**Hand-over: folding electric wheelchair for one person**

I visited a builder of mobility aids who sells through mobility shops and a catalogue. The riders can walk a few steps but not a shopping street, and travel by car with a partner who does the lifting. They plan 2500 chairs a year, in the middle of the market. Price counts, but a chair that feels flimsy won't sell.

**In use**
- Carries a 100 kg rider at 6 km/h, the pavement limit, for at least 10 km on the level.
- Climbs 8 degree ramps up to 50 m long, and can stop and park on them facing either way.
- Stops and holds by itself when the rider lets go or the power fails.
- 24 V electrics, 500 W at most on that ramp.
- Drives straight through a 700 mm doorway.
- Seat 400 to 520 mm above the floor, with 400 mm clear between the armrests.
- Strength to ISO 7176-8: 1000 N on the footrest, 760 N on each armrest.
- Used in rain; the seat must wipe clean.
- Charges overnight from their own 2 A charger, whose lead ends in a round M12 three-pole plug. The rider must reach the socket while seated.

**In the car**
- One person folds and opens it by hand, without tools. It locks in both states.
- Folded, it fits a space 850 mm long, 650 mm wide and 500 mm high.
- Folded, it stands and rolls on its own wheels.
- 24 kg with the battery.

**The shop**
They build light-metal frames. Heat treatment is sent out, so each frame should make that trip once. Tooling has to pay for itself at this volume.

## Design

## What the ramp and the rider ask

I expect a chair of about 27 kg, so 127 kg or 1250 N rolls. I take the common centre of mass 215 mm ahead of the drive axle and 600 mm up.

- Level: 0.03 × 1250 = 37 N, or 1.9 N·m a wheel on a 100 mm radius.
- 8° ramp: 174 + 37 = 211 N, or 10.6 N·m a wheel.
- Parked on it: 174 N, or 8.7 N·m a wheel.
- ISO loads: 1000 N on the tread, 760 N near the tip of an armrest pad.

## Getting an 880 mm backrest under 500 mm

| Choice | Taken | Alternative | Why it loses |
|---|---|---|---|
| Fold | Fore and aft, about one hinge across the chair | Cross-braced sides that close together | The back stays 880 mm high; even laid on its side, that exceeds 850 |
| Drive | Gearless motors in the rear wheels | Geared motors beside the wheels | Less copper heat, but gearboxes take the room of battery and electronics, and need a clutch for pushing |
| Battery | Flat, in the rear leg | Under the seat | About 19 A of motor current would cross moving joints |

Rear leg, front frame and backrest share the main hinge. The seat hangs on the backrest's links and on two struts from the front frame. Two pull links tie the seat shaft to the rear leg. Pulling the backrest through 96° therefore swings the leg through 80°, and the wheelbase becomes 530 mm.

The front frame tips up 26.8° at its rear as the chair opens. The caster stems lean 27° when folded, so they stand upright in use. The footrest frame swings forward on its hangers, clear of the swivelling casters.

The rider's weight spreads the legs against two 8 mm stop pins. A sprung pawl locks the backrest folded or open. Armrests and footplate are then swung by hand.

## Torque at a 200 mm tyre

The bought motor gives 7 N·m at 160 rpm, which is 6.0 km/h, and 13 N·m for about two minutes. At 1.1 N·m/A the ramp takes 9.6 A a motor, so the motors draw 2 × 9.6 × 24 = 461 W. Holding the two brakes off adds 2 × 19 W, and the electronics about 5 W by estimate: 504 W. The drive board therefore caps the total at 500 W, which leaves the motors 457 W and costs about 1% of the speed uphill. A 50 m ramp lasts about 35 s. Each wheel has a 12 N·m spring-applied brake against the 8.7 needed.

Uphill, a drive wheel carries about 470 N. The shaft leaves its mount 69 mm from the tyre's middle: 32 N·m on a 17 mm shaft with an 8.5 mm bore (452 mm³) is 72 MPa. Bearings 6003 and 6002 sit on either side of the tyre's middle. Two flats on the shaft carry the torque into the mount.

Facing downhill is harder. Braking at 1 m/s² on 8° leaves 32% of the weight on the drive tyres, which then need a grip of 0.241 / 0.316 = 0.76. Wet paving doesn't give that. At 6° it is 0.58. The drive board therefore brakes at 0.5 m/s² downhill, which at 8° needs 0.190 / 0.373 = 0.51, and holds the descent to 4 km/h, so that the chair still stops in 1.2 m. It tells a descent by the motors holding back at steady speed. If the power fails, the two brakes pull 240 N whoever rides: (240 − 174) / 127 = 0.5 m/s² with 100 kg aboard, but more with a lighter rider, whose tyres may then slide.

## Armrests and footrest on long levers

**Armrest.** 760 N at 267 mm is 203 N·m. Three 8 mm pins at 14.5 mm radius take 4.7 kN each, 93 MPa in shear. The same moment gives 386 MPa in the 19 × 3 back tube (526 mm³). It is therefore 42CrMo4. Disc springs press the armrest on its boss with 1370 N, against rocking sideways.

**Footrest.** The two legs of an 18 × 2.5 tube run forward from the hangers. Each has a sleeve where it is drilled for its hanger. At the sleeve's end 1000 N × 271 mm / 2 gives 325 MPa, so this is 42CrMo4 too. The footplate stops on two pins: 42 N·m at 12.3 mm is 3.4 kN each.

## Pieces at 2500 a year

| Family | Material | Process | What it asks of the shape |
|---|---|---|---|
| Rear-leg housing | A356 | Gravity die casting | Leaning walls, milled rim |
| Knuckle, elbows, links, grip arms, forks, armrests, footplate | A356 | Investment casting | Ribs and pockets; machining kept to holes, faces and stop slots |
| Wheel shells, motor covers, caster wheels | A380 | Die casting | Draft; bearing seats turned |
| Front tube | 6061-T6 | Extrusion, bent soft | One constant section |
| Seat hoop | 6061-T6 | Tube bent soft | Wide bends |
| Hinge leaves, rear and seat lugs, struts, pull links | 6061-T6 | Laser cutting | Flat plates, holes finished later |
| Back and footrest tubes | 42CrMo4 | Tube bending | Generous radii |
| Motor shafts | 42CrMo4 | Turning, milling | Collet and tailstock access |
| Pod, trims, covers | ASA | Injection moulding | Even walls, 1° draft |
| Battery tray | PC-ABS V0 | Injection moulding | Slide for the switch hole |
| Hangers, rod ends | PA6-GF30 | Injection moulding | Cored ribs |
| Seat pads | Polyurethane foam | Foam moulding | Own skin, rounded edge |

Welding softens 6061 and A356. The rear leg, front frame, grip frame and seat frame each go out once, whole, for heat treatment. Critical bores follow. The back and footrest tubes need quenching and tempering to bear the stresses above, the back tube after its bosses are welded on. That state and its yield strength aren't specified yet, and must be before release.

Bought in are motors, brakes, battery, joystick, switch, socket, tyres, rollers, bearings, bushes, seals and fasteners.

## Wires past the hinge

The motor and Hall cables leave through the hollow shafts and the axle beam. Only the 4.5 mm pod cable crosses the main hinge, in a slack loop between two clips. It unplugs inside the right armrest. The charging socket is under the pod, at the rider's hand. Foam tape, O-rings, bonded seals and potting close the housing.

## Building and repairing it

1. Weld, heat-treat and coat the frames; mould the backrest over its tube and mesh.
2. Build each motor on its shaft, then fit drive board, drive units and the battery tray with its rollers to the housing.
3. Set the front frame on the rear leg and add the pull links, then join the grip frame at the hinge and add the pawl.
4. Fit rear links, struts, seat and backrest, then footrest, casters and armrests.

Four screws open the tray, and the battery leads are long enough to lay it beside the housing. Drive tyres are bonded, so a worn one is changed with its wheel shell and the magnets in it.

## Against the brief

| Target | Verdict |
|---|---|
| 100 kg rider | To be tested; the hinge and its stops see about 100 N·m by estimate, and more when braking downhill |
| 6 km/h | Met: 6.0 |
| 10 km | To be tested: 250 Wh at an estimated 19 Wh/km gives 13 km |
| Climb 8°, 50 m | Met by calculation: 10.6 of 13 N·m |
| Stop and park on 8° either way | Missed facing downhill until the gentler stop, and one on the brakes alone with a light rider, are proved on a wet 8° ramp |
| Stops by itself | Brakes drop in without power, unless a hand lever was left at release: the board must then refuse to drive. It must also brake when the stick springs back; stopping distance to be tested |
| 24 V, 500 W | Met: the drive board caps the total at 500 W, of which motors take 457 W, brakes 38 W and electronics about 5 W, at slightly less speed uphill |
| 700 mm doorway | Met: 576 mm with the casters straight |
| Seat 400–520 mm | Met: about 450 at the rear, 480 at the front |
| 400 mm between armrests | Met: 443 mm, about 435 over the cable near the right pivot |
| ISO 7176-8 loads | To be tested; the back tube sees 386 MPa |
| Rain, wipe-clean seat | Skinned foam wipes clean; the brakes are open to spray beside the motor covers and through the lever pins' slots, and need seals there; sealing to be tested |
| Overnight charge, seated | Met for time and reach: 10 Ah / 2 A = 5 h, M12 socket in the pod; the builder has still to say whether the charger suits seven lithium cells in series (29.4 V) |
| Folds by hand, locks | Locks in both states with one pawl, no tools; the hand force is to be tested |
| 850 × 650 × 500 mm | Met with the casters straight: about 740 × 576 × 450 |
| Stands and rolls folded | Met by calculation: it rolls with both brake levers at release, two rollers catch a push from the front, and it takes about 108 N at the top to tip the chair over them |
| 24 kg | Missed: about 27 kg by estimate |
| Middle price, tooling that pays | Not costed; quotes for dies and moulds must be spread over 2500 chairs a year |
| Not flimsy | Not shown: the pawl's notches leave the backrest about 2° of play against the rear leg, which a closer notch or a tapered tooth must take up |

Without rollers, the folded chair's centre of mass would lie only about 8 mm ahead of the drive axle. 265 N × 8 mm is 2.1 N·m, so 5 N at the top would tip the chair back onto its tray. That is the price of putting motors and battery in one leg. Two 25 mm rollers therefore sit under the tray, 180 mm behind the axle and 5 mm off the floor; the leg dips about 2 mm there as the chair begins to open. Pushed back onto them, the chair leans 1.6°. Its centre of mass, about 160 mm up by estimate and so 60 mm above the axle, then moves back 1.7 of the 7.5 mm that the rollers' own weight leaves, so the chair drops back onto its casters. Tipping it over the rollers, which then touch the floor about 2 mm nearer the axle, takes 265 N × 183 mm / 448 mm = 108 N at the top.

Nothing damps the fold; it must be led by hand all the way. A damper must slow it when a hand slips; the main hinge is full from grip arm to grip arm, so its place has to be found along with its force, and it adds weight. Rear leg and drive wheels make up about 13 of the 27 kg by estimate, so I would look there first for the missing 3 kg. Housing, motor mounts and wheel shells must lose what metal their strength can spare, and the other frames, seat and casters the rest; the two motors weigh only 3.1 kg together, so lighter ones can't save it. A parts list by weight must show that this covers the 3 kg and what the damper adds.

The model that follows has neither the damper nor the lighter parts yet. I won't release it without the damper, a weight of 24 kg and the proof of both downhill stops on a wet ramp.

design.py (build123d, millimetres) builds the pieces and their assembly, and ends with product, the parts list, where each made piece names the folder of its shop programs. Its other words: bodies: what moves as one, the first standing still; joins: how the copies of a body hold; joints: a tree, each at 0 in the pose drawn; holds_by: the pair that keeps a setting, or hand, or load; stops: copies that meet at the end of a range; loops: pins that close a linkage; rolls: how it runs on the floor; rocks: how it rocks; springs: their two ends; cables: drawn only; order: each copy with the way it comes from, and how far; show: about six seconds of the product at work; along: threaded on before the wire is fixed; seat: steadied by a rider; carries: the load of its use; yearly: how many are made in a year; spec: the ratings, loads, sizes and flows of such a product; drives: what moves each axis; tools: tool points with their payload. Part 1 of 4:

FILE: design.py
"""Folding electric wheelchair, folded. x runs rearward from the drive axle, y to the rider's right, z up from the floor."""

import math
from functools import cache

from build123d import *


SIDES = (-1, 1)  # left, right
CUT, KEEP = Mode.SUBTRACT, Mode.INTERSECT
DRAFT, DIE_DRAFT = 1, 2  # of mouldings, and of castings from steel dies
TIGHT, DOWEL_TIGHT, GLUE = 0.02, 0.03, 0.04  # on the diameter: bearing seats (N7) and the holes of 6 and 8 mm dowels are so much under size, bonded seats have so much play


def polar(length, angle, start=(0, 0)):
    return (start[0] + length * math.cos(math.radians(angle)), start[1] + length * math.sin(math.radians(angle)))


def heading(a, b):
    return math.degrees(math.atan2(b[1] - a[1], b[0] - a[0]))


def swung(point, centre, angle):
    return polar(math.dist(centre, point), heading(centre, point) + angle, centre)


def less(point, origin):
    return (point[0] - origin[0], point[1] - origin[1])


def apex(a, from_a, b, from_b):
    """Where two links from a and b meet, left of the line from a to b."""
    span = math.dist(a, b)
    return polar(from_a, heading(a, b) + math.degrees(math.acos((from_a**2 + span**2 - from_b**2) / (2 * from_a * span))), a)


# ---------------------------------------------------------------- axes across the chair, as (x, z)
AXLE = (0, 100)
CASTER = (-211, 95)
HINGE = (275, 138)  # joins rear leg, front frame and backrest
SEAT_HINGE = (203, 218)
SEAT_SHAFT = (-60, 262)
STRUT_FOOT = (42, 220)
PULL_PIN = (194, 145)
ROD_PIN = (306, 122)
CROSS_SHAFT = (-75, 221)
HANGER_PIN = (-61, 187)  # opening, the hangers lift the footrest clear of the swivelling casters
FOOT_HINGE = (-293, 203)
PAWL_PIN = (259, 180)
STAY_PIN = (133, 178)

# ---------------------------------------------------------------- travel from folded to open
BACK_SWING = 96  # backrest against front frame
FOOT_SWING = 156
LEVER_SWING = 50
PAWL_SWING, NOTCH_SPARE = 20, 1.3  # the pawl drops in so many degrees before each stop
STICK_SWING, KNOB_SWING = 18, 150  # each way


def leg_swing(fold):
    """The front frame's angle against the rear leg, as struts and pull links give it."""
    shaft = apex(STRUT_FOOT, math.dist(STRUT_FOOT, SEAT_SHAFT), swung(SEAT_HINGE, HINGE, -fold), math.dist(SEAT_HINGE, SEAT_SHAFT))
    pull = apex(HINGE, math.dist(HINGE, PULL_PIN), shaft, math.dist(PULL_PIN, SEAT_SHAFT))
    return (heading(HINGE, pull) - heading(HINGE, PULL_PIN) + 180) % 360 - 180


def leg_rise(fold):
    """How far the rear leg rocks up about the drive axle while the casters stay on the floor."""
    caster = swung(CASTER, HINGE, -leg_swing(fold))
    return math.degrees(math.asin((AXLE[1] - CASTER[1]) / math.dist(AXLE, caster))) - heading(caster, AXLE)


LEG_SWING, LEG_RISE = leg_swing(BACK_SWING), leg_rise(BACK_SWING)  # 80 and 107 degrees: wheelbase 530, seat 460 high

# ---------------------------------------------------------------- drive units; sections are (radius, distance out from the beam's end)
BEAM_D, BEAM_WALL, BEAM_END = 52, 3, 145
BEAM_BORE, BEAM_BORE_L, BEAM_LEAD_IN = 46.5, 38, (0.7, 1.2)  # H7 seat for the motor mount
MOUNT_SCREW_AT, MOUNT_SCREW_SEAT, MOUNT_END = -27, 24.8, -36
SHAFT_BORE, SHAFT_THREAD, SHAFT_FLATS, SHAFT_STEP = 8.5, (15, 1), 12, 4  # two flats take the motor's torque, a nut draws the step against the mount
SHAFT_RELIEF, SHAFT_WASHER_T, SHAFT_NUT_H = (14.5, 2), 1.5, 8.5
SHAFT_OUT = [(6.8, -48), (7.5, -47.3), (7.5, SHAFT_STEP), (8.2, SHAFT_STEP), (8.49, SHAFT_STEP + 0.8), (8.49, 84), (9.5, 84), (10 - GLUE / 2, 84.5), (10 - GLUE / 2, 125.4), (9.5, 125.9), (7.49, 125.9), (7.49, 134.5), (7, 135)]  # g6 seats for 6003 and 6002, with 0.1 of end float
KEY_W, KEY_L, KEY_AT, KEY_FLOOR = 6, 18, 114, 6.5  # DIN 6885 A
LEAD_EXIT, LEAD_SLANT = 85, 45  # where the leads leave the shaft's axis
MOTOR_LEADS, BRAKE_LEAD = ((5, 1.25), (2.5, -2.5)), 3.5  # phase and Hall cables as (diameter, place across the bore)
MOUNT_OUT = [(22.5, MOUNT_END), (BEAM_BORE / 2 - 0.02, MOUNT_END + 1), (BEAM_BORE / 2 - 0.02, 0), (24.5, 0), (24.5, 24), (27, 24), (36, 38), (46, 38), (47, 39), (47, 45.5), (46.5, 46)]
MOUNT_IN = [(5.75, MOUNT_END), (5.75, SHAFT_STEP), (8.52, SHAFT_STEP), (8.52, 45), (9.1, 46)]
MOUNT_SEAL, SHAFT_O_RING = (43, 2, -6, 43.4, 2.7), (14, 1.5, 12, 14.7, 2)  # O-rings as bore, cord, place, groove and its width, squeezed by a fifth
MOUNT_FLANGE, BRAKE_AT, BRAKE_L, BRAKE_D, BRAKE_SCREW_R = 38, 46, 18, 94, 41
BRAKE_LEAD_R, BRAKE_LEAD_HOLE, CAM_R, CAM_SLOT = 16.5, 7, 29, 6.4
LEVER_FROM, LEVER_TO = 0.5, 23.5
LEVER_PIN = polar(CAM_R, LEVER_SWING / 2 - 90)
LEVER_RING, LEVER_BORE, LEVER_WEB, LEVER_GATE = 56, 2 * MOUNT_OUT[3][0] + 0.2, 6, (8, 2)
ROCKER, ROCKER_T, ROCKER_W = ((58, -27), (32, -42), (6, -66)), 6, 28  # its tip, middle and foot, about the axle
COVER_OUT = [(13.5, 55), (14, 55.5), (14, 65), (20, 65), (23, 74), (46, 77), (64, 77), (65, 78), (65, 82), (57.47, 82), (57.47, 83.5), (57, 84)]
COVER_IN = [(9.5, 55), (9.5, 67), (15, 67), (15, 74), (17.5 - TIGHT / 2, 74), (17.5 - TIGHT / 2, 83.5), (18, 84)]  # seal 17 x 30 x 7, bearing 6003
COVER_FACE, COVER_SCREW_R, NOSE_FLATS = 77, 61.3, 24
SHELL_OUT = [(64.5, 82), (65, 82.5), (65, 92), (86.5, 92), (87, 92.5), (87, 94), (83.5, 94), (83.5, 134), (87, 134), (87, 136), (86, 137)]
SHELL_FACE = [(81.5, 137), (78, 131), (63, 131), (61, 133), (58, 133), (56.8, 135), (53, 135), (53, 136.5)]
SHELL_IN = [(58, 82), (57.5, 82.5), (57.5, 121), (56, 121), (21, 126), (16.5, 126), (16 - TIGHT / 2, 126.5), (16 - TIGHT / 2, 135), (13, 135), (13, 136.5)]  # magnet ring, bearing 6002
COVER_RECESS, SHELL_RECESS = [(53, 84), (52, 80.5, 1.5), (24, 80.5, 1.5), (23, 84)], [(55.6, 132, 4), (21.5, 132, 3)]  # cast; they leave webs of 3.5 and 4.5
SPOKES, SPOKE_W, DRUM_R, RIM_R, WINDOW_CORNER, WINDOW_DRAFT = 6, 3.5, 64, 81, 3, 1.5
SPOKE_PHASE = 18
TYRE_MID, TYRE_W, SIPE_SLANT = 114, 50, 30
MOTOR_FROM, MOTOR_TO, STATOR_R, TEETH, MAGNETS = 89, 121, 52, 27, 30
CAP_D, CAP_T = 106, 1.5

# ---------------------------------------------------------------- rear leg, about the axle
HOUSING_FRONT, HOUSING_REAR, HOUSING_HALF, HOUSING_CORNER = -45, 250, 88, 40
HOUSING_RIM, HOUSING_TOP, HOUSING_WALL, HOUSING_LEAN, HOUSING_EDGE = -34, 32, 4, 0.06, 5
TRAY_FLOOR, TRAY_WALL = -59, 2.5
SEAL_FREE, SEAL_GAP, TAB_R = 2, 1.45, 12  # foam tape on the tray's rim and over the switch's tab
TRAY_RIM = HOUSING_RIM - SEAL_GAP
TRAY_SCREWS = [(x, s * y) for x, y in ((-37, 35), (214, 61)) for s in SIDES]
KNUCKLE_SCREWS = [(x, s * 13) for x in (160, 226) for s in SIDES]
ROLLER_AT, ROLLER_D, ROLLER_H = (180, 50), 25, 36  # 5 off the floor, they catch the folded chair when it is pushed back
ROLLER_SCREWS = [(a * 16, s * 12) for a in SIDES for s in SIDES]
RIB_X = 146
BOARD_X, BOARD_Z, BOARD_L, BOARD_W, BOARD_T = 85, 19, 108, 146, 1.6
BOARD_SCREWS = [(a * 48, s * 67) for a in SIDES for s in SIDES]
BATTERY_X, BATTERY = 53, (160, 144, 25)  # flat, so that it reaches under the axle beam and keeps the folded chair on its casters
STRAP_SPAN = 155
GROMMET, POD_CABLE, CLIP_RISE = (170, 46), 4.5, 5.8
REFLECTOR_X, REFLECTOR_Z, REFLECTOR_L, REFLECTOR_H, REFLECTOR_T = 90, -42, 102, 34, 3
SWITCH_X, SWITCH_WALL, SWITCH_HOLE = 250.5, 4, 16.4  # for a 16 mm panel switch
PLUGS = {"battery": (47, -24), "switch": (47, 0), "pod": (43, 46), "motor": (-42, 36), "Hall": (-45, 7), "brake": (-41, 59)}  # from the drive board's middle
MOTOR_PEG = (-5.6, -5.3)  # of the Mega-Fit socket, from its middle

# ---------------------------------------------------------------- main hinge, about its axis; only BAR is a place in the whole chair, as (x, z)
BARREL_R, BARREL_HALF, HUB_R = 33, 28, 28
TONGUE_HALF, NOTCH_END = 22, 12.5  # the knuckle's tongue, and the blind end of its notches
LEAF_Y, PLATE = 29.4, 8
LEAF_CRADLE, LEAF_RISE = 19, 7  # each leaf cradles the front tube to above its axis, and is welded round it on both faces
HUB_Y, GRIP_Y, GRIP_OUT = 38.8, 48, 63
PIN_HALF = 57
STOP_R, STOP_ANGLE, STOP_D = 18, -45, 8
GRIP, GRIP_D, GRIP_WALL = (-91, 110), 30, 2
BAR, BAR_W, BAR_WALL, BAR_HALF, BAR_SCREW_Y = (233, 175), 25, 2.5, 153, 138
LINK_SLOPE = -36
LINK_Y, LINK_THIN, LINK_THICK = 187, 18, 43
SKIN_RIM, SKIN_INSET, SKIN_SUNK = 2.2, 2.8, 1.45  # facings and inlays lie within a rim, with room for the gate's mark and for glue

# ---------------------------------------------------------------- front frame and casters
TUBE_W, TUBE_H, TUBE_WALL, TUBE_BEND = 22, 26, 2.5, 90
TUBE_FLANK, TUBE_CROWN, TUBE_CREASE = 5.5, (6.5, 11), (2, 0.6)  # half the flat flank, the edge of the crown, and the creases' width and depth
TUBE_SLOPE, TUBE_SPLAY, TUBE_REAR = 12.4, 19.6, 183
CORNER = (-172, 250, 267)  # where the tube's line meets the caster stem's
STEM_LEAN, ELBOW_DROP, ELBOW_RUN, ELBOW_BEND = 27, 41, 61, 24
TRIM_W, TRIM_T = 12, 2
COLLAR_IN, COLLAR_OUT, COLLAR_HALF, COLLAR_W, TUBE_PLAY = 159.2, 189.8, 10, 29, 0.15
REAR_LUG_Y, LUG_R, STAY_T, STAY_W, STAY_EYE = 137.5, 10, 4, 16, 22
STAY_KINKS = (24, 150)
FORK_GAP, FORK_HALF, FORK_SLOT = 26, 38, ((0, 28), (0, 71))
CASTER_TYRE_W, CASTER_RIM_R, CASTER_HUB_R, CASTER_HUB_HALF, CASTER_DRUM_HALF = 42, 74, 53, 21, 14
CASTER_BED, CASTER_BED_HALF, CASTER_FLANGE, CASTER_FLANGE_HALF = 78, 16, 81, 19
CASTER_BORE = [(11.5, CASTER_HUB_HALF), (11 - TIGHT / 4, CASTER_HUB_HALF - 0.5), (11 - TIGHT / 4, 14), (9.5, 14)]  # M7 seat for a 608 bearing

# ---------------------------------------------------------------- seat, about its hinge, in its own plane
SEAT_SLOPE = 17.5
HOOP_D, HOOP_WALL, HOOP_Y, HOOP_Z, HOOP_REAR, HOOP_FRONT, HOOP_BEND = 19, 2, 177, -18, -18, -402, 90
PAN_T, CUSHION_T, CUSHION_EDGE = 1.5, 10, 3
EYE_D, EYE_W, EYE_REACH, EYE_EDGE, EYE_WELL = 30, 15.8, 21, 4.5, 18.5  # a knuckle, which reaches inward over its screw's head
PAN_Z = HOOP_Z + HOOP_D / 2
SEAT_RIBS, SEAT_RIB_H = (-46, -150), 14
STRUT_Y, PULL_Y, EAR_Y, EAR_T = 150, 69.1, 56, 12

# ---------------------------------------------------------------- backrest, about the seat hinge; places are (way along it, y)
BACK_SLOPE, BACK_KINK, KINK_AT, KINK_R, BACK_T = 21, 24.5, 265, 120, 30
KINK_LEAD = KINK_R * math.tan(math.radians(BACK_KINK / 2))
RAIL_FROM, RAIL_W, RAIL_FOOT_Y, RAIL_Y = 27, 75, 147, 132  # y of the inner edge
ARCH_RISE, ARCH_CORNER, ARCH_TURN = 22, 42, 70
ARCH_R = ARCH_CORNER + (RAIL_Y - ARCH_CORNER) / math.cos(math.radians(ARCH_TURN))
BACK_TUBE = [(-11, 207), (36, 207), (265, 180), (400, 170)]
BACK_TUBE_D, BACK_TUBE_WALL, BACK_TUBE_BEND = 19, 3, 60  # it carries the armrests
PIVOT_WALL = 2  # what is left of that wall under the seat pivot's shoulder
MESH_FROM, MESH_TO, MESH_HALF, MESH_T = 80, 376, 150, 1
SIDE_SLEEVES, TOP_SLEEVE = ((87, 112), (162, 236), (295, 332)), 200  # the mesh's flaps go round the back tube and are sewn back on themselves
SLEEVE_RAMP, SLEEVE_BEND, SLEEVE_LAP = 30, 2.5, 8
BACK_SCREW_AT = 102

# ---------------------------------------------------------------- armrests, about their pivot, level as in use
ARM_AT, ARM_Y, ARM_DROOP = 136, 222, 20
ARM_SWING = BACK_SWING + LEG_SWING - LEG_RISE - ARM_DROOP  # 49 degrees, down to the stop on which the open chair's armrest lies level
ARM_YIELD = 6  # folded, it gives way upward if the pod comes down on a reversed caster
ARM_RAKE, ARM_HALF, ARM_W, ARM_UNDER, ARM_TOP, ARM_TIP = 129.5, 24, 49, 106, 123, -292
ARM_ROOT, ARM_KNEE_R, ARM_EDGE, INLAY_T = 19, 28, 2, 1.5
CHEEK_LEAN, FLARE_AT, FLARE_LEAN, FLARE_R = 5, 84, 40, 45  # the cheek sweeps out under the pad
ARM_FLOOR, ARM_SCREWS = 110, (-280, -256)
DISCS, DISC_H, SHIM_T = 3, 1.25, 0.5  # disc springs in series on each armrest, 1.55 high when free
BOSS_D, BOSS_FACE, ARM_PIVOT_L = 40, 219, 12
ARM_WEB = ARM_PIVOT_L - SHIM_T - DISCS * DISC_H
ARM_STOPS, ARM_STOP_R, ARM_STOP_D, ARM_STOP_L, ARM_STOP_OUT, ARM_SLOT_DEEP = (60, 180, 300), 14.5, 8, 16, 5.5, 6
POD_REAR, POD_TIP, POD_TOP, POD_UNDER, POD_DEEP, POD_W, POD_WALL = -324, -476, 125, 103, 76, 50, 2.5
STICK_X, KNOB_X, KEYS_X = -355, -404, -441
POD_EDGE, SOCKET_DROP = 6, 10
POD_LIP, POD_SIDE = 1, 3  # the lid's gasket lies on the side wall, inside its lip
POD_SCREWS = [*[(x, s * 18) for x in (POD_REAR - 7, KNOB_X) for s in SIDES], (POD_TIP + 7, 0)]
POD_BOARD_X, POD_BOARD_Z, POD_BOARD = -439, 109.5, (46, 38)
POD_PLUGS = {"pod": (2, -10.5), "stick": (8, 13), "knob": (16.5, 0), "charger": (2, 2.5), "keys": (-5, 0)}
POD_BOARD_SCREWS = [(19, 15), (19, -15)]

# ---------------------------------------------------------------- footrest
ROD_D, ROD_WALL, ROD_Y, ROD_BEND, ROD_KNEE, ROD_NOSE_Y = 18, 2.5, 172, 55, 440, 134  # bends as tight as 42CrMo4 bears
ROD_SLOPE = heading(ROD_PIN, HANGER_PIN)
ROD_SLEEVE_D, ROD_SLEEVE_BORE, ROD_SLEEVE_L = 22, ROD_D + 0.1, 70
HANGER_Y, HANGER_T, HANGER_WALL, HANGER_SEAT = ROD_Y + ROD_SLEEVE_D / 2 + 0.2, 13, 3, 7.6
HANGER, HANGER_BAND = ((1, 17, 9.5), (-44, -33, 6), (44, -48.5, 6)), 12  # the triangle's corners about the cross shaft, and its plain foot
CLIP_Y, CLIP_W, CLIP_R, CLIP_SEAT = 42, 24, 18, 6
FOOT_STOP_D, FOOT_STOP_ANGLE = 8, 55 + FOOT_SWING  # open, pin and tube both bear on the footplate's own half of each clip
FOOT_GROOVE_R, FOOT_STOP_PLAY = 15.7, 0.25
LINER_R, LINER_T, LINER_W, LINER_ARC = 11.3, 3, 8, 80  # a rubber liner in each cap, squeezed by a fifth, holds the footplate with 0.5 N m

SHOULDER_SCREWS = {8: (6, 1, 11, 13, 5.5), 10: (8, 1.25, 13, 16, 7), 12: (10, 1.5, 16, 18, 8)}  # ISO 7379: thread, pitch, its length, head, its height
BEARINGS = {608: (8, 12.5, 22, 7), 6001: (12, 17.1, 28, 8), 6002: (15, 20.4, 32, 9), 6003: (17, 22.8, 35, 10)}  # bore, inner ring, outside, width


# ================================================================ places
def at(place, y=0):
    return Pos(place[0], y, place[1])


def spot(place, y=0):
    return Vector(place[0], y, place[1])


def facing(point, way, x=None):
    return Location(Plane(point, x_dir=x, z_dir=way))


def across(place, y, way):
    """On an axis across the chair, with z toward the left (-1) or the right (1)."""
    return facing(spot(place, y), (0, way, 0), (1, 0, 0))


def drive(side):
    """A drive unit: z points outward from the beam's end, x up."""
    return facing(spot(AXLE, side * BEAM_END), (0, side, 0), (0, 0, 1))


def wheel(side):
    return drive(side) * Rot(0, 0, side * SPOKE_PHASE)


def lever(side):
    return drive(side) * Rot(0, 0, -side * LEVER_SWING / 2)


def on_tube(x, side=1):
    run = x - CORNER[0]
    return Vector(x, side * (CORNER[1] - run * math.tan(math.radians(TUBE_SPLAY))), CORNER[2] - run * math.tan(math.radians(TUBE_SLOPE)))


def tube_way(side=1):
    return (on_tube(1, side) - on_tube(0, side)).normalized()


STEM, FRAME_UP = spot(polar(1, 90 - STEM_LEAN)), spot(polar(1, 90 - TUBE_SLOPE))


def elbow(side):
    return facing(on_tube(CORNER[0], side), STEM, tube_way(side) - STEM * STEM.dot(tube_way(side)))


def stem(side, down=0):
    """On a caster's stem, so far below the elbow, with z downward."""
    return facing(on_tube(CORNER[0], side) - STEM * (ELBOW_DROP + down), -STEM, (0, 1, 0))


def collar(side):
    return facing(on_tube(STRUT_FOOT[0], side), tube_way(side).cross(Vector(0, side, 0)), tube_way(side))


def on_back(way, y=0):
    """A point of the backrest's middle surface, and the surface's normal there."""
    start = KINK_AT - KINK_LEAD
    turn = min(max((way - start) / (2 * KINK_LEAD), 0), 1) * BACK_KINK
    beyond = min(way - start, 0) + max(way - KINK_AT - KINK_LEAD, 0)
    return spot(polar(beyond, 180 - turn, polar(KINK_R, -90 - turn, (-start, KINK_R))), y), spot(polar(1, 90 - turn))


LEG = at(AXLE)
SEAT = at(SEAT_HINGE) * Rot(0, SEAT_SLOPE, 0)
BACK = at(SEAT_HINGE) * Rot(0, BACK_SLOPE, 0)
ARM_PIVOT = polar(ARM_AT, 180 - BACK_SLOPE, SEAT_HINGE)
CROSS_BAR = at(BAR) * Rot(0, -LINK_SLOPE, 0)
BOARD = LEG * Pos(BOARD_X, 0, BOARD_Z) * Rot(180, 0, 0)


def arm(side, y=0):
    return at(ARM_PIVOT, side * (ARM_Y + y)) * Rot(0, -ARM_DROOP, 0)


POD = arm(1, ARM_W / 2)


# ================================================================ sketches and features
def rounded(*corners):
    """A face through corners (x, y) or (x, y, radius)."""
    with BuildSketch() as face:
        Polygon(*[c[:2] for c in corners], align=None)
        for corner in corners:
            if len(corner) > 2:
                fillet(face.vertices().sort_by_distance((*corner[:2], 0))[0], corner[2])
    return face.sketch


def panel(x0, x1, y0, y1, radius=0):
    return rounded(*[(*c, radius) if radius else c for c in ((x0, y0), (x1, y0), (x1, y1), (x0, y1))])


def discs(d, *centres):
    with BuildSketch() as face:
        with Locations(*(centres or [(0, 0)])):
            Circle(d / 2)
    return face.sketch


def strip(width, *points):
    """A round-ended strip through the points."""
    with BuildSketch() as face:
        for a, b in zip(points, points[1:]):
            with Locations(((a[0] + b[0]) / 2, (a[1] + b[1]) / 2)):
                SlotCenterToCenter(math.dist(a, b), width, rotation=heading(a, b))
    return face.sketch


def arc_slot(radius, start, sweep, width):
    with BuildSketch() as face:
        with BuildLine():
            end = start + sweep
            CenterArc((0, 0), radius + width / 2, start, sweep)
            CenterArc((0, 0), radius - width / 2, start, sweep)
            for angle, way in ((start, -90), (end, 90)):
                ThreePointArc(polar(radius - width / 2, angle), polar(width / 2, angle + way, polar(radius, angle)), polar(radius + width / 2, angle))
        make_face()
    return face.sketch


def windows(inner, outer, spoke, corner):
    """The openings between a wheel's spokes."""
    with BuildSketch() as face:
        Circle(outer)
        Circle(inner, mode=CUT)
        with PolarLocations(outer, SPOKES):
            Rectangle(2 * outer, spoke, mode=CUT)
        fillet(face.vertices(), corner)
    return face.sketch


def oval(plane, a, b, fullness):
    """A section between an ellipse (fullness 2) and a rectangle."""
    reach = lambda t: (abs(math.cos(t)) ** fullness + abs(math.sin(t)) ** fullness) ** (-1 / fullness)
    turns = [math.radians(10 * k + 5) for k in range(36)]
    return Wire([Edge.make_spline([plane.from_local_coords((a * reach(t) * math.cos(t), b * reach(t) * math.sin(t))) for t in turns], periodic=True, parameters=list(range(37)))])


def along_x(sketch, x0, x1, mode=Mode.ADD):
    """Extrudes a sketch drawn in (y, z)."""
    extrude(Plane.YZ.offset(x0) * sketch, amount=x1 - x0, dir=(1, 0, 0), mode=mode)


def along_y(sketch, y0, y1, mode=Mode.ADD):
    """Extrudes a sketch drawn in (x, z)."""
    extrude(Plane.XZ.offset(-y0) * sketch, amount=y1 - y0, dir=(0, 1, 0), mode=mode)


def along_z(sketch, z0, z1, mode=Mode.ADD):
    extrude(Plane.XY.offset(z0) * sketch, amount=z1 - z0, dir=(0, 0, 1), mode=mode)


def drafted(sketch, z0, z1, mode=Mode.ADD, angle=DRAFT):
    """Narrows from z0 toward z1."""
    extrude(Plane.XY.offset(z0) * sketch, amount=abs(z1 - z0), dir=(0, 0, math.copysign(1, z1 - z0)), taper=angle, mode=mode)


def mound(sketch, z0, z1, edge):
    """A pad, or the steel for a pocket: it narrows from z0 toward z1, where its edge is rounded."""
    with BuildPart() as body:
        drafted(sketch, z0, z1)
        fillet(body.edges().group_by(Axis.Z)[-1 if z1 > z0 else 0], edge)
    return body.part


def parted(sketch, half):
    """Extrudes a sketch drawn in (x, z) to both sides of a die's parting."""
    extrude(Plane.XZ * sketch, amount=half, both=True, taper=DIE_DRAFT)


def turned(section, mode=Mode.ADD):
    revolve(Plane.XZ * rounded(*section), Axis.Z, mode=mode)


def turned_across(section, mode=Mode.ADD):
    """Revolves a section drawn in (radius, y)."""
    revolve(rounded(*section), Axis.Y, mode=mode)


def ring(inner, outer, z0, z1, mode=Mode.ADD):
    turned([(inner / 2, z0), (outer / 2, z0), (outer / 2, z1), (inner / 2, z1)], mode)


def hole(point, way, d, depth, **work):
    """A hole of finished size d; work: tap (the thread's depth), sink (a countersink's diameter), ream or flat."""
    return {"at": Vector(point), "along": Vector(way).normalized(), "d": d, "depth": depth, **work}


PITCH = {3: 0.5, 4: 0.7, 5: 0.8, 6: 1, 8: 1.25, 10: 1.5}


def drill(holes):
    for h in holes:
        mouth = Plane(h["at"] - h["along"] * 0.01, z_dir=h["along"])
        core = (h["d"] - PITCH[h["d"]] if "tap" in h else h["d"]) / 2
        point = 0 if h.get("flat") else 0.6 * core
        thread = [(h["d"] / 2, 0), (h["d"] / 2, h["tap"]), (core, h["tap"])] if "tap" in h else [(core, 0)]
        sink = [(h["sink"] / 2, 0), (core, h["sink"] / 2 - core)] if "sink" in h else thread
        section = rounded((0, 0), *sink, (core, h["depth"]), (0, h["depth"] + point))
        revolve(Location(mouth) * (Plane.XZ * section), Axis(mouth.origin, mouth.z_dir), mode=CUT)


def bent_tube(corners, bend, d, wall=0):
    with BuildPart() as tube:
        with BuildLine() as path:
            FilletPolyline(*corners, radius=bend)
        with BuildSketch(Plane(corners[0], z_dir=corners[1] - corners[0])):
            Circle(d / 2)
            if wall:
                Circle(d / 2 - wall, mode=CUT)
        sweep(path=path.wire())
    return tube.part


def hoop(right):
    """The corners of a U, from those of its right side."""
    return [*right, *[Vector(p.X, -p.Y, p.Z) for p in reversed(right)]]


def sleeve(inner, outer, length):
    with BuildPart() as piece:
        ring(inner, outer, 0, length)
    return piece.part


def sheet(sketch, thickness):
    with BuildPart() as piece:
        along_z(sketch, 0, thickness)
    return piece.part


def side_plate(sketch, thickness, holes):
    with BuildPart() as piece:
        along_y(sketch, -thickness / 2, thickness / 2)
        drill(holes)
    return piece.part


def through(place, d, thickness=PLATE, **work):
    return hole(spot(place, -thickness / 2), (0, 1, 0), d, thickness + 4, **work)


def machined(casting, holes):
    with BuildPart() as piece:
        add(casting)
        drill(holes)
    return piece.part


def shaft_section(d, half):
    return [(d / 2 - 0.5, -half), (d / 2, 0.5 - half), (d / 2, half - 0.5), (d / 2 - 0.5, half)]


def end_holes(half, thread):
    return [hole((0, 0, s * half), (0, 0, -s), thread, 2 * thread + 4, tap=2 * thread) for s in SIDES]


def tapped_shaft(d, half, thread):
    with BuildPart() as shaft:
        turned([(0, -half), *shaft_section(d, half), (0, half)])
        drill(end_holes(half, thread))
    return shaft.part


# ================================================================ rear leg
def housing_plan(inset):
    half = HOUSING_HALF - inset
    centre = HOUSING_REAR - HOUSING_HALF
    with BuildSketch() as plan:
        add(rounded((centre, -half), (centre, half), *[(HOUSING_FRONT + inset, s * half, HOUSING_CORNER - inset) for s in (1, -1)]))
        add(discs(2 * half, (centre, 0)))
    return plan.sketch


def housing_tub(wall, low, high, edge):
    with BuildPart() as tub:
        extrude(Plane.XY.offset(low) * housing_plan(wall + (low - HOUSING_RIM) * HOUSING_LEAN), amount=high - low, taper=math.degrees(math.atan(HOUSING_LEAN)))
        fillet(tub.edges().group_by(Axis.Z)[-1], edge)
    return tub.part


def switch_tab(radius, low):
    with BuildSketch() as tab:
        add(discs(2 * radius, (0, HOUSING_RIM)))
        add(panel(-radius, radius, low, HOUSING_RIM))
    return tab.sketch


def housing_room(low, stock=0):
    """stock: what the switch's notch has for milling."""
    with BuildPart() as room:
        add(housing_tub(HOUSING_WALL, low - 1, HOUSING_TOP - HOUSING_WALL, 3))
        along_y(rounded((RIB_X - 2.2, 4), (RIB_X + 2.2, 4), (RIB_X + 2.8, 30), (RIB_X - 2.8, 30)), -HOUSING_HALF, HOUSING_HALF, CUT)  # rib under the knuckle
        for x, y in TRAY_SCREWS:  # bosses that run into the wall
            wall = polar(14, 180 if x < 0 else heading((HOUSING_REAR - HOUSING_HALF, 0), (x, y)), (x, y))
            drafted(strip(12, (x, y), wall), HOUSING_TOP, low - 2, CUT)
        with Locations(*[(BOARD_X + x, y, BOARD_Z + 5) for x, y in BOARD_SCREWS]):
            Cone(4, 4.6, 10, mode=CUT)
        along_x(switch_tab(TAB_R + SEAL_GAP - stock, low - 1), HOUSING_REAR - 12, HOUSING_REAR + 5)  # notch for the main switch
    return room.part


HOUSING_HOLES = [
    *[hole((x, y, HOUSING_RIM), (0, 0, 1), 4, 15, tap=12) for x, y in TRAY_SCREWS],
    *[hole((BOARD_X + x, y, BOARD_Z), (0, 0, 1), 3, 10, tap=8) for x, y in BOARD_SCREWS],
    *[hole((x, y, HOUSING_TOP), (0, 0, -1), 8.5, 6) for x, y in KNUCKLE_SCREWS],
    hole((*GROMMET, HOUSING_TOP), (0, 0, -1), 10, 6),
]
BEAM_SEAT = BEAM_D + 0.4


def make_housing():
    with BuildPart() as housing:
        add(housing_tub(0, HOUSING_RIM, HOUSING_TOP, HOUSING_EDGE))
        add(housing_room(HOUSING_RIM), mode=CUT)
        along_y(discs(BEAM_SEAT), -BEAM_END, BEAM_END, CUT)
        drill(HOUSING_HOLES)
    return housing.part


BEAM_LEAD_Y = 45
MOUNT_SCREWS = [facing(Vector(0, s * (BEAM_END + MOUNT_SCREW_AT), 0) + Vector(way) * MOUNT_SCREW_SEAT, way) for s in SIDES for way in ((0, 0, 1), (-1, 0, 0))]  # on top, and in front
BEAM_SPOT_FACES = [hole((place * Pos(0, 0, deep)).position, -place.z_axis.direction, 15, deep, flat=True) for deep in [BEAM_D / 2 - MOUNT_SCREW_SEAT] for place in MOUNT_SCREWS]
BEAM_HOLES = [*[hole(h["at"], h["along"], 8.2, 6) for h in BEAM_SPOT_FACES], *[hole((BEAM_D / 2, s * BEAM_LEAD_Y, 0), (-1, 0, 0), 24, 9) for s in SIDES]]


def make_axle_beam():
    with BuildPart() as beam:
        along_y(discs(BEAM_D), -BEAM_END, BEAM_END)
        along_y(discs(BEAM_D - 2 * BEAM_WALL), -BEAM_END, BEAM_END, CUT)
        seat, (wider, deep) = BEAM_BORE / 2, BEAM_LEAD_IN
        for s in SIDES:
            revolve(rounded(*[(r, s * (BEAM_END - z)) for r, z in ((0, 0), (seat + wider, 0), (seat, deep), (seat, BEAM_BORE_L), (0, BEAM_BORE_L))]), Axis.Y, mode=CUT)
        drill(BEAM_HOLES + BEAM_SPOT_FACES)
    return beam.part


def pull_ear_outline():
    foot = AXLE[1] + HOUSING_TOP - PULL_PIN[1]
    return rounded((-18, foot), (12, foot), (10, 10, 9), (-9, 10, 9))


EAR_HOLES = [through((0, 0), 6, EAR_T, tap=EAR_T + 2)]


def make_pull_ear():
    return side_plate(pull_ear_outline(), EAR_T, EAR_HOLES)


def pawl_tooth(play=0):
    """About the pawl's pin; the flanks are arcs round it, so that no load lifts the pawl."""
    hinge = less(HINGE, PAWL_PIN)
    with BuildSketch() as tooth:
        Circle(26 + play)
        Circle(19 - play, mode=CUT)
        add(panel(8, 30, -16, -4), mode=KEEP)
        add(discs(2 * (BARREL_R - 4.5), hinge), mode=CUT)
        fillet(tooth.vertices().sort_by(Axis.Y)[:2], 1.2)
    return tooth.sketch


def knuckle_casting():
    seat, nose = AXLE[1] + HOUSING_TOP - HINGE[1], HOUSING_REAR - HINGE[0] - 1
    notch = Pos(*less(PAWL_PIN, HINGE)) * pawl_tooth(0.3)
    with BuildPart() as knuckle:
        along_y(discs(2 * BARREL_R), -BARREL_HALF, BARREL_HALF)
        along_y(rounded((-128, seat), (-20, seat), (-20, seat + 21), (-128, seat + 13, 5)), -TONGUE_HALF, TONGUE_HALF)  # tongue
        along_y(panel(-40, nose, -40, seat), -BARREL_HALF, BARREL_HALF, CUT)
        along_y(Rot(0, 0, -35) * panel(BARREL_R - 2.5, 40, -20, 20), -BARREL_HALF, BARREL_HALF, CUT)
        for angle in (0, -NOTCH_SPARE, NOTCH_SPARE - BACK_SWING - LEG_SWING, -BACK_SWING - LEG_SWING):  # locked folded, locked open
            along_y(Rot(0, 0, angle) * notch, -BARREL_HALF, NOTCH_END, CUT)
        for start, reach in ((10, 45), (115, 30), (210, 45)):
            along_y(arc_slot(18, start, reach, 13), -BARREL_HALF, BARREL_HALF, CUT)
        for s in SIDES:  # the tongue is an I-beam between its screws
            along_y(rounded((-104, seat + 4, 2), (-60, seat + 4, 2), (-60, seat + 14, 2), (-104, seat + 11, 2)), s * 4, s * TONGUE_HALF, CUT)
    return knuckle.part


KNUCKLE_HOLES = [
    through((0, 0), 14, 2 * BARREL_HALF, ream=True),
    through(polar(STOP_R, STOP_ANGLE), STOP_D - DOWEL_TIGHT, 2 * BARREL_HALF, ream=True),
    *[hole((x - HINGE[0], y, AXLE[1] + HOUSING_TOP - HINGE[1]), (0, 0, 1), 8, 25, tap=22) for x, y in KNUCKLE_SCREWS],
]


def make_knuckle():
    return machined(knuckle_casting(), KNUCKLE_HOLES)


BATTERY_Z = TRAY_FLOOR + TRAY_WALL
STRAP_Z = BATTERY_Z + BATTERY[2]
STRAP_SCREWS = [(BATTERY_X, s * STRAP_SPAN / 2) for s in SIDES]


def tray_tub(wall, edge):
    with BuildPart() as tub:
        drafted(housing_plan(wall), 0, HOUSING_RIM - TRAY_FLOOR - wall)
        fillet(tub.edges().group_by(Axis.Z)[-1], edge)
    return Pos(0, 0, HOUSING_RIM) * Rot(180, 0, 0) * tub.part


def make_battery_tray():
    length, width = BATTERY[0] / 2 + 0.3, BATTERY[1] / 2 + 0.3
    posts = [(ROLLER_AT[0] + x, s * ROLLER_AT[1] + y) for s in SIDES for x, y in ROLLER_SCREWS]
    with BuildPart() as tray:
        add(tray_tub(0, 5))
        add(tray_tub(TRAY_WALL, 2.5), mode=CUT)
        along_z(housing_plan(-1), TRAY_RIM, HOUSING_RIM, CUT)
        for s in SIDES:  # cradle
            drafted(strip(1.8, *[(BATTERY_X + s * (length + 0.9), y) for y in (-24, 24)]), BATTERY_Z, BATTERY_Z + 12)
            for w in SIDES:
                drafted(strip(1.8, *[(BATTERY_X + w * x, s * (width + 0.9)) for x in (12, 55)]), BATTERY_Z, BATTERY_Z + 12)
        drafted(discs(9, *STRAP_SCREWS), BATTERY_Z, STRAP_Z)
        drafted(discs(3.6, *STRAP_SCREWS), STRAP_Z, STRAP_Z - 16, CUT)
        drafted(discs(5.4, *STRAP_SCREWS), TRAY_FLOOR, STRAP_Z - 15, CUT)
        drafted(discs(7, *posts), BATTERY_Z, BATTERY_Z + 8)  # blind, so that the rollers' screws let no water in
        drafted(discs(2.4, *posts), TRAY_FLOOR, BATTERY_Z + 6.5, CUT)
        drafted(discs(14.5, *TRAY_SCREWS), BATTERY_Z - 0.5, TRAY_RIM)
        drafted(discs(10, *TRAY_SCREWS), TRAY_RIM, HOUSING_RIM)  # they set the seal's squeeze
        drafted(discs(9.5, *TRAY_SCREWS), TRAY_FLOOR, HOUSING_RIM - 4, CUT)
        along_z(discs(4.5, *TRAY_SCREWS), TRAY_FLOOR, HOUSING_RIM, CUT)
        along_x(switch_tab(TAB_R, TRAY_RIM), SWITCH_X - SWITCH_WALL, SWITCH_X)
        drafted(panel(SWITCH_X - SWITCH_WALL - 0.2, SWITCH_X - 2.2, -12, 12), BATTERY_Z, HOUSING_RIM - 11)
        along_z(panel(SWITCH_X - SWITCH_WALL, SWITCH_X - 2.2, -11.8, 11.8), HOUSING_RIM - 11, HOUSING_RIM)
        along_x(discs(SWITCH_HOLE, (0, HOUSING_RIM)), SWITCH_X - 5, SWITCH_X, CUT)
    return tray.part


def strap_outline():
    with BuildSketch() as strap:
        add(panel(-12, 12, -STRAP_SPAN / 2 - 5, STRAP_SPAN / 2 + 5, 5))
        add(discs(4.6, *[(0, s * STRAP_SPAN / 2) for s in SIDES]), mode=CUT)
    return strap.sketch


def make_battery_strap():
    return sheet(strap_outline(), 2)


def reflector_outline(inset=0):
    run = (REFLECTOR_L - REFLECTOR_H) / 2
    return strip(REFLECTOR_H - 2 * inset, (-run, 0), (run, 0))


def make_reflector():
    with BuildPart() as lens:
        along_z(reflector_outline(), 0, REFLECTOR_T)
        chamfer(lens.edges().group_by(Axis.Z)[-1], 1)
        along_z(reflector_outline(3), REFLECTOR_T - 1, REFLECTOR_T, CUT)
        along_z(reflector_outline(5), 0, REFLECTOR_T)
    return lens.part


# ================================================================ drive units
BRAKE_SCREWS = [polar(BRAKE_SCREW_R, a) for a in (0, 120, 240)]
MOUNT_HOLES = [
    *[hole((*polar(BEAM_BORE / 2, a), MOUNT_SCREW_AT), polar(-1, a), 8, 22, tap=20) for a in (-90, 0, 90)],  # two of them serve on each side of the chair
    hole((-BRAKE_LEAD_R, 0, BRAKE_AT), (0, 0, -1), BRAKE_LEAD_HOLE, BRAKE_AT - MOUNT_END + 1),
    *[hole((*polar(15, a), MOUNT_END), (0, 0, 1), 9, 60) for a in (45, 135, 225, 315)],  # to save weight
    *[hole((*p, BRAKE_AT), (0, 0, -1), 4.5, 10) for p in BRAKE_SCREWS],
]


def cam_slot():
    spare = math.degrees((CAM_SLOT - 6) / 2 / CAM_R)
    return arc_slot(CAM_R, 180 - LEVER_SWING / 2 + spare, LEVER_SWING - 2 * spare, CAM_SLOT)


def seal_groove(seal):
    _, _, place, groove, width = seal
    ring(groove, BEAM_D, place - width / 2, place + width / 2, CUT)


def flatted_bore():
    with BuildSketch() as bore:
        Circle(SHAFT_THREAD[0] / 2 + 0.05)
        Rectangle(SHAFT_FLATS + 0.04, 20, mode=KEEP)
    return bore.sketch


def make_motor_mount():
    with BuildPart() as mount:
        turned(MOUNT_OUT + MOUNT_IN[::-1])
        seal_groove(MOUNT_SEAL)
        along_z(flatted_bore(), MOUNT_END, SHAFT_STEP, CUT)
        along_z(cam_slot(), LEVER_TO, BRAKE_AT, CUT)
        drill(MOUNT_HOLES)
    return mount.part


def rocker_outline():
    with BuildSketch() as rocker:
        with BuildLine(mode=Mode.PRIVATE) as middle:
            ThreePointArc(*ROCKER)
        SlotArc(middle.edge(), ROCKER_T)
    return rocker.sketch


def lever_casting(stock=0):
    """A ring, and a thin web that carries a rocker for heel or hand. stock: what the bore has for boring."""
    half, bore = (LEVER_TO - LEVER_FROM) / 2, LEVER_BORE / 2
    with BuildPart() as handle:
        parted(discs(LEVER_RING), half)
        parted(discs(12, LEVER_PIN), half)
        with Locations((0, 0, LEVER_RING / 2 - 0.8)):
            Box(*LEVER_GATE, 2)  # the gate is trimmed on this land
        parted(rounded((26, -5), (46, -31), ROCKER[1], (19, -53), (4, -26)), LEVER_WEB / 2)
        parted(rocker_outline(), ROCKER_W / 2)
        fillet([e for e in handle.edges() if abs(e.center().Y) > ROCKER_W / 2 - 0.1], 1.5)
        turned_across([(0, half), (bore + 0.4, half), (bore - 0.6 * stock, half - 0.5), *[(bore - stock, 0)] * bool(stock), (bore - 0.6 * stock, 0.5 - half), (bore + 0.4, -half), (0, -half)], CUT)
    return handle.part


LEVER_HOLES = [through(LEVER_PIN, 6 + GLUE, LEVER_TO - LEVER_FROM, ream=True)]


def make_brake_lever():
    return machined(lever_casting(), LEVER_HOLES)


LEAD_WAY = spot(polar(1, 90 + LEAD_SLANT))
SHAFT_SPOT_FACE = hole(Vector(0, 0, LEAD_EXIT) + LEAD_WAY * 20, -LEAD_WAY, 10, 10, flat=True)
SHAFT_HOLES = [hole(SHAFT_SPOT_FACE["at"] - LEAD_WAY * SHAFT_SPOT_FACE["depth"], -LEAD_WAY, SHAFT_BORE, 11)]


def shaft_keyway():
    return strip(KEY_W, (0, KEY_AT - (KEY_L - KEY_W) / 2), (0, KEY_AT + (KEY_L - KEY_W) / 2))


def make_motor_shaft():
    start, end = SHAFT_OUT[0][1], SHAFT_OUT[-1][1]
    with BuildPart() as shaft:
        turned([(SHAFT_BORE / 2, start), *SHAFT_OUT, (SHAFT_BORE / 2, end)])
        seal_groove(SHAFT_O_RING)
        ring(SHAFT_RELIEF[0], SHAFT_THREAD[0] + 1, SHAFT_STEP - SHAFT_RELIEF[1], SHAFT_STEP, CUT)
        drill([SHAFT_SPOT_FACE, *SHAFT_HOLES])
        along_x(shaft_keyway(), KEY_FLOOR, 11, CUT)
        for s in SIDES:
            along_x(panel(-9, 9, start, SHAFT_STEP), s * SHAFT_FLATS / 2, s * 11, CUT)
    return shaft.part


COVER_SCREWS = [polar(COVER_SCREW_R, 360 / SPOKES * k) for k in range(SPOKES)]
COVER_HOLES = [hole((*p, COVER_FACE), (0, 0, 1), 3.4, 5.5) for p in COVER_SCREWS]


def make_motor_cover():
    with BuildPart() as cover:
        turned(COVER_OUT + COVER_RECESS + COVER_IN[::-1])
        for s in SIDES:  # flats that drive the brake disc
            along_z(panel(-10, 10, s * NOSE_FLATS / 2, s * 16), COVER_OUT[0][1], BRAKE_AT + BRAKE_L, CUT)
        drill(COVER_HOLES)
    return cover.part


SHELL_HOLES = [hole((*p, SHELL_OUT[0][1]), (0, 0, 1), 3, 11, tap=8.5) for p in COVER_SCREWS]


def shell_windows(stock=0):
    drafted(windows(DRUM_R, RIM_R, SPOKE_W, WINDOW_CORNER), SHELL_OUT[-1][1] + 1, SHELL_OUT[2][1] - stock, CUT, WINDOW_DRAFT)


def make_wheel_shell():
    with BuildPart() as shell:
        turned(SHELL_OUT + SHELL_FACE + (SHELL_IN[:4] + SHELL_RECESS + SHELL_IN[4:])[::-1])
        shell_windows()
        drill(SHELL_HOLES)
    return shell.part


def make_hub_cap():
    return sheet(discs(CAP_D), CAP_T)


# ================================================================ front frame
FRONT_CORNERS = hoop([on_tube(CORNER[0]) + tube_way() * ELBOW_RUN - spot(STRUT_FOOT), on_tube(TUBE_REAR) - spot(STRUT_FOOT)])
FRONT_HOLES = [hole((0, s * COLLAR_OUT, 0), (0, -s, 0), 8.2, 31) for s in SIDES]


def tube_outline(play=0):
    """Flat flanks, slanted shoulders and round crowns."""
    (x, y), side, top = TUBE_CROWN, TUBE_W / 2, TUBE_H / 2
    with BuildSketch() as outline:
        with BuildLine():
            for s in SIDES:
                Polyline((s * x, -y), (s * side, -TUBE_FLANK), (s * side, TUBE_FLANK), (s * x, y))
                ThreePointArc((-x, s * y), (0, s * top), (x, s * y))
        make_face()
        if play:
            offset(amount=play, kind=Kind.INTERSECTION)
    return outline.sketch


def tube_oval(width):
    return strip(width, *[(0, s * (TUBE_H - TUBE_W) / 2) for s in SIDES])


def tube_section():
    width, depth = TUBE_CREASE
    with BuildSketch() as section:
        add(tube_outline())
        for a, b in [(a, b) for a in SIDES for b in SIDES]:
            add(rounded(*[(a * (TUBE_W / 2 + u * depth), b * (TUBE_FLANK - 1.5 + v * width)) for u, v in ((1, -1), (1, 1), (-1, 0))]), mode=CUT)
        add(tube_oval(TUBE_W - 2 * TUBE_WALL), mode=CUT)
    return section.sketch


def make_front_tube():
    way = FRONT_CORNERS[1] - FRONT_CORNERS[0]
    with BuildPart() as tube:
        with BuildLine(mode=Mode.PRIVATE) as path:
            FilletPolyline(*FRONT_CORNERS, radius=TUBE_BEND)
        sweep(Plane(FRONT_CORNERS[0], x_dir=FRAME_UP.cross(way), z_dir=way) * tube_section(), path=path.wire())
        drill(FRONT_HOLES)
    return tube.part


def elbow_line():
    rise = math.degrees(math.asin(STEM.dot(tube_way())))
    with BuildLine(mode=Mode.PRIVATE) as path:
        FilletPolyline((0, 0, -ELBOW_DROP), (0, 0, 0), spot(polar(ELBOW_RUN, rise)), radius=ELBOW_BEND)
    return path.wire()


def elbow_sections():
    """Plane, half width, half depth and fullness along the bend, from a round of 36 to the tube's oval."""
    line, neck, tube = elbow_line(), (18, 18, 2), (TUBE_W / 2, TUBE_H / 2, 2.6)
    return [(Plane(line @ t, x_dir=(0, 1, 0), z_dir=line % t), *[(a + b + (a - b) * math.cos(math.pi * t**1.25)) / 2 for a, b in zip(neck, tube)]) for k in range(21) for t in [k / 20]]


def elbow_skin(out=0):
    return Solid.make_loft([oval(plane, wide + out, deep + out, fullness) for plane, wide, deep, fullness in elbow_sections()])


def elbow_casting():
    with BuildPart() as bend:
        add(elbow_skin())
        with BuildSketch(elbow_sections()[-1][0]):
            Ellipse(TUBE_W / 2 - TUBE_WALL - 0.2, TUBE_H / 2 - TUBE_WALL - 0.2)  # spigot
        extrude(amount=20)
    return bend.part


def make_elbow_trim():
    """A strip on the inside of the bend."""
    planes = [plane for plane, *_ in elbow_sections()]
    corners = [planes[k].origin - planes[k].y_dir * inward for k, inward in ((1, 25), (1, 0), (8, 0), (15, 0), (15, 25))]
    with BuildPart() as trim:
        along_y(rounded(*[(p.X, p.Z) for p in corners]), -TRIM_W / 2, TRIM_W / 2)
        add(elbow_skin(TRIM_T), mode=KEEP)
        add(elbow_skin(0.1), mode=CUT)
    return trim.part


STEM_PILOT = 20  # the stem screw's shoulder stands so deep in the elbow, short of the seat's floor, so that its head clamps the bearings
ELBOW_HOLES = [hole((0, 0, -ELBOW_DROP), (0, 0, 1), 12, STEM_PILOT + 1.5, ream=True), hole((0, 0, STEM_PILOT + 1.5 - ELBOW_DROP), (0, 0, 1), 10, 20, tap=17)]


def make_elbow():
    return machined(elbow_casting(), ELBOW_HOLES)


COLLAR_WAY = Vector(tube_way().Y, math.sqrt(1 - tube_way().Y ** 2), 0)
COLLAR_Y = on_tube(STRUT_FOOT[0]).Y
COLLAR_HOLES = [hole(COLLAR_WAY * (COLLAR_OUT - COLLAR_Y), -COLLAR_WAY, 8.2, 32)]


def collar_casting(stock=0):
    """stock: what the two faces have for milling."""
    inside = Plane(COLLAR_WAY * (COLLAR_IN - COLLAR_Y - stock), x_dir=(0, 0, 1), z_dir=COLLAR_WAY)
    width = COLLAR_OUT - COLLAR_IN + 2 * stock
    with BuildPart() as clamp:
        along_x(tube_oval(COLLAR_W), -20, 20)
        extrude(inside * discs(18), amount=width)
        extrude(inside * panel(-20, 20, -COLLAR_HALF, COLLAR_HALF), amount=width, mode=KEEP)
        along_x(discs(50), -12.5, COLLAR_HALF, KEEP)
        along_x(tube_outline(TUBE_PLAY), -20, 20, CUT)
    return clamp.part


def make_strut_collar():
    return machined(collar_casting(), COLLAR_HOLES)

def leaf_outline():
    tube = less((TUBE_REAR, on_tube(TUBE_REAR).Z), HINGE)
    spare = math.degrees(0.2 / STOP_R)
    rest = less(polar(-BAR_W / 2, 90 + LINK_SLOPE, BAR), HINGE)  # folded, the cross bar lies here
    under_bar = lambda z: polar((z - rest[1]) / math.sin(math.radians(LINK_SLOPE)), LINK_SLOPE, rest)
    top, cheek = tube[1] + LEAF_RISE, polar((tube[0] + LEAF_CRADLE - rest[0]) / math.cos(math.radians(LINK_SLOPE)), LINK_SLOPE, rest)
    with BuildSketch() as leaf:
        add(rounded((tube[0] - LEAF_CRADLE, top, 2), (tube[0] - LEAF_CRADLE, 32, 25), (-58, -5, 20), (-20, -5), (-20, 18), (*under_bar(18), 4), (*cheek, 4), (cheek[0], top, 2)))
        Circle(HUB_R)
        with Locations(Location(tube, -TUBE_SLOPE)):
            add([tube_outline(TUBE_PLAY), panel(-TUBE_W / 2 - TUBE_PLAY, TUBE_W / 2 + TUBE_PLAY, 0, TUBE_H)], mode=CUT)
        add(arc_slot(STOP_R, STOP_ANGLE - spare, LEG_SWING, STOP_D + 0.4), mode=CUT)
    return leaf.sketch


LEAF_HOLES = [through((0, 0), 14, ream=True)]


def make_hinge_leaf():
    return side_plate(leaf_outline(), PLATE, LEAF_HOLES)


def rear_lug_outline():
    """Hangs under the front tube."""
    under = lambda x: on_tube(STAY_PIN[0] + x).Z - STAY_PIN[1] - TUBE_H / 2 / FRAME_UP.Z
    return rounded((-13, under(-13)), (0.5 - LUG_R, -LUG_R, LUG_R - 0.5), (LUG_R - 0.5, -LUG_R, LUG_R - 0.5), (13, under(13)))


LUG_HOLES = [through((0, 0), 12.2)]
REAR_LUG_HOLES = [through((0, 0), 6, tap=PLATE + 2)]
STAY_Y = HANGER_Y - 0.3 - STAY_T
LUG_Y = STAY_Y - PLATE


def front_lug_casting():
    """It reaches from the front tube's inner flank over the hanger, and down to the cross shaft."""
    tube = on_tube(CROSS_SHAFT[0]) - spot(CROSS_SHAFT, LUG_Y)
    rise, inward = tube.dot(FRAME_UP), tube_way().cross(FRAME_UP)
    top, under = rise + TUBE_FLANK, rise - TUBE_FLANK
    with BuildPart() as level:
        along_x(rounded((0, -LUG_R), (PLATE, -LUG_R), (PLATE, under, 4), (tube.Y, under), (tube.Y, top), (0, top, 6)), -LUG_R, LUG_R)
        along_y(strip(2 * LUG_R, (0, 0), (0, top + 1)), 0, tube.Y, KEEP)
    with BuildPart() as lug:
        add(level.part, rotation=(0, TUBE_SLOPE, 0))
        split(bisect_by=Plane(tube + inward * TUBE_W / 2, z_dir=inward))
    return lug.part


def front_lug_holes(side):
    return [hole((0, side * PLATE, 0), (0, -side, 0), CROSS_SHAFT_SIZE[0] + GLUE, PLATE + 4, ream=True)]


def make_right_front_lug():
    return machined(front_lug_casting(), front_lug_holes(1))


def make_left_front_lug():
    return mirror(make_right_front_lug(), Plane.XZ)


def make_rear_lug():
    return side_plate(rear_lug_outline(), PLATE, REAR_LUG_HOLES)


STAY_L, STAY_STEP, STAY_BEND, STAY_HOLES = math.dist(CROSS_SHAFT, STAY_PIN), STAY_Y - REAR_LUG_Y - PLATE, 5, (12.3, 6.6)
STAY_ANGLE = math.degrees(math.atan2(STAY_STEP, STAY_KINKS[1] - STAY_KINKS[0]))


def stay_outline(length):
    with BuildSketch() as stay:
        add([strip(STAY_W, (0, 0), (length, 0)), discs(STAY_EYE)])
        for d, x in zip(STAY_HOLES, (0, length)):
            add(discs(d, (x, 0)), mode=CUT)
    return stay.sketch


def make_stay():
    """It runs close under the front tube, braces the cross shaft and keeps the hanger in its place."""
    shift = STAY_T * math.tan(math.radians(STAY_ANGLE / 2))
    first, second = STAY_KINKS
    with BuildPart() as stay:
        along_y(rounded((-12, 0), (first, 0, STAY_BEND), (second, -STAY_STEP, STAY_BEND + STAY_T), (STAY_L + 12, -STAY_STEP), (STAY_L + 12, STAY_T - STAY_STEP),
                        (second + shift, STAY_T - STAY_STEP, STAY_BEND), (first + shift, STAY_T, STAY_BEND + STAY_T), (-12, STAY_T)), -STAY_W, STAY_W)
        along_z(stay_outline(STAY_L), -STAY_STEP - 1, STAY_T + 1, KEEP)
    return stay.part


CROSS_SHAFT_SIZE = (12, HANGER_Y + HANGER_T + 0.3, 6)  # diameter, half length, end threads
SEAT_SHAFT_SIZE = (11.95, HOOP_Y - HOOP_D / 2, 8)
HINGE_PIN_SIZE = (11.95, PIN_HALF, 8)
CASTER_AXLE_SIZE = (7.95, FORK_HALF - 3, 5)


def make_cross_shaft():
    return tapped_shaft(*CROSS_SHAFT_SIZE)


def make_hinge_pin():
    return tapped_shaft(*HINGE_PIN_SIZE)


# ================================================================ casters
STEM_TOP = on_tube(CORNER[0]) - STEM * ELBOW_DROP - spot(CASTER, CORNER[1])  # the elbow's face, from the caster's axle
NECK_GAP, NECK_BORE, NECK_SEAT, NECK_GROOVE = 0.5, 28 - TIGHT, 30, (2.7, 4, 29.4)  # two 6001 bearings under a DIN 472 circlip
NECK_PASSAGE, NECK_DEPTH = 22, 48  # for the stem screw


def fork_gap():
    return rounded((-FORK_GAP, -30), (FORK_GAP, -30), (FORK_GAP, 99.5, 21), (-FORK_GAP, 99.5, 21))


def fork_casting():
    neck = lambda down, lean: Plane(STEM_TOP - STEM * down, x_dir=spot(polar(1, -lean)), z_dir=spot(polar(1, 90 - lean)))
    sections = [(neck(NECK_GAP, STEM_LEAN), 18, 18, 2), (neck(11, STEM_LEAN), 18, 18, 2), (neck(21, 23), 18.5, 19, 2.1), (neck(30, 15), 20, 23.5, 2.5), (neck(39, 7), 21, 31, 3.2)]
    sections += [(Plane.XY.offset(z), a, b, n) for z, a, b, n in ((90, 21.5, 35, 4.5), (78, 21, 36, 5), (60, 20, 36, 5), (35, 19, 36, 5), (8, 17.5, 36, 5), (-20, 16.5, 36, 5))]
    with BuildSketch() as foot:
        add(panel(-25, 25, -25, 0))
        Circle(18.5, mode=CUT)
    with BuildPart() as fork:
        add(Solid.make_loft([oval(*s) for s in sections]))
        along_x(fork_gap(), -40, 40, CUT)
        along_y(foot.sketch, -40, 40, CUT)
        along_y(strip(13, *FORK_SLOT), -40, 40, CUT)
        for s in SIDES:
            extrude(Plane.XZ.offset(-s * FORK_HALF) * strip(21, *FORK_SLOT), amount=5, dir=(0, -s, 0), taper=45, mode=CUT)  # bevel round the slot
            revolve(rounded((0, s * FORK_GAP), (11, s * FORK_GAP), (11, s * FORK_HALF, 1.8), (0, s * FORK_HALF)), Axis.Y)
    return fork.part


FORK_HOLES = [*[hole((0, s * FORK_HALF, 0), (0, -s, 0), 12, 3, flat=True) for s in SIDES], through((0, 0), 8, 2 * (FORK_HALF - 3), ream=True)]


def make_fork():
    with BuildPart() as fork:
        add(fork_casting())
        drill([*FORK_HOLES, hole(STEM_TOP, -STEM, NECK_BORE, NECK_SEAT, flat=True), hole(STEM_TOP, -STEM, NECK_PASSAGE, NECK_DEPTH),
               hole(STEM_TOP - STEM * NECK_GROOVE[0], -STEM, NECK_GROOVE[2], NECK_GROOVE[1] - NECK_GROOVE[0], flat=True)])
    return fork.part


def mirrored(half):
    """A wheel's section, from the half on one side of its middle plane."""
    return [*half, *[(p[0], -p[1], *p[2:]) for p in reversed(half)]]
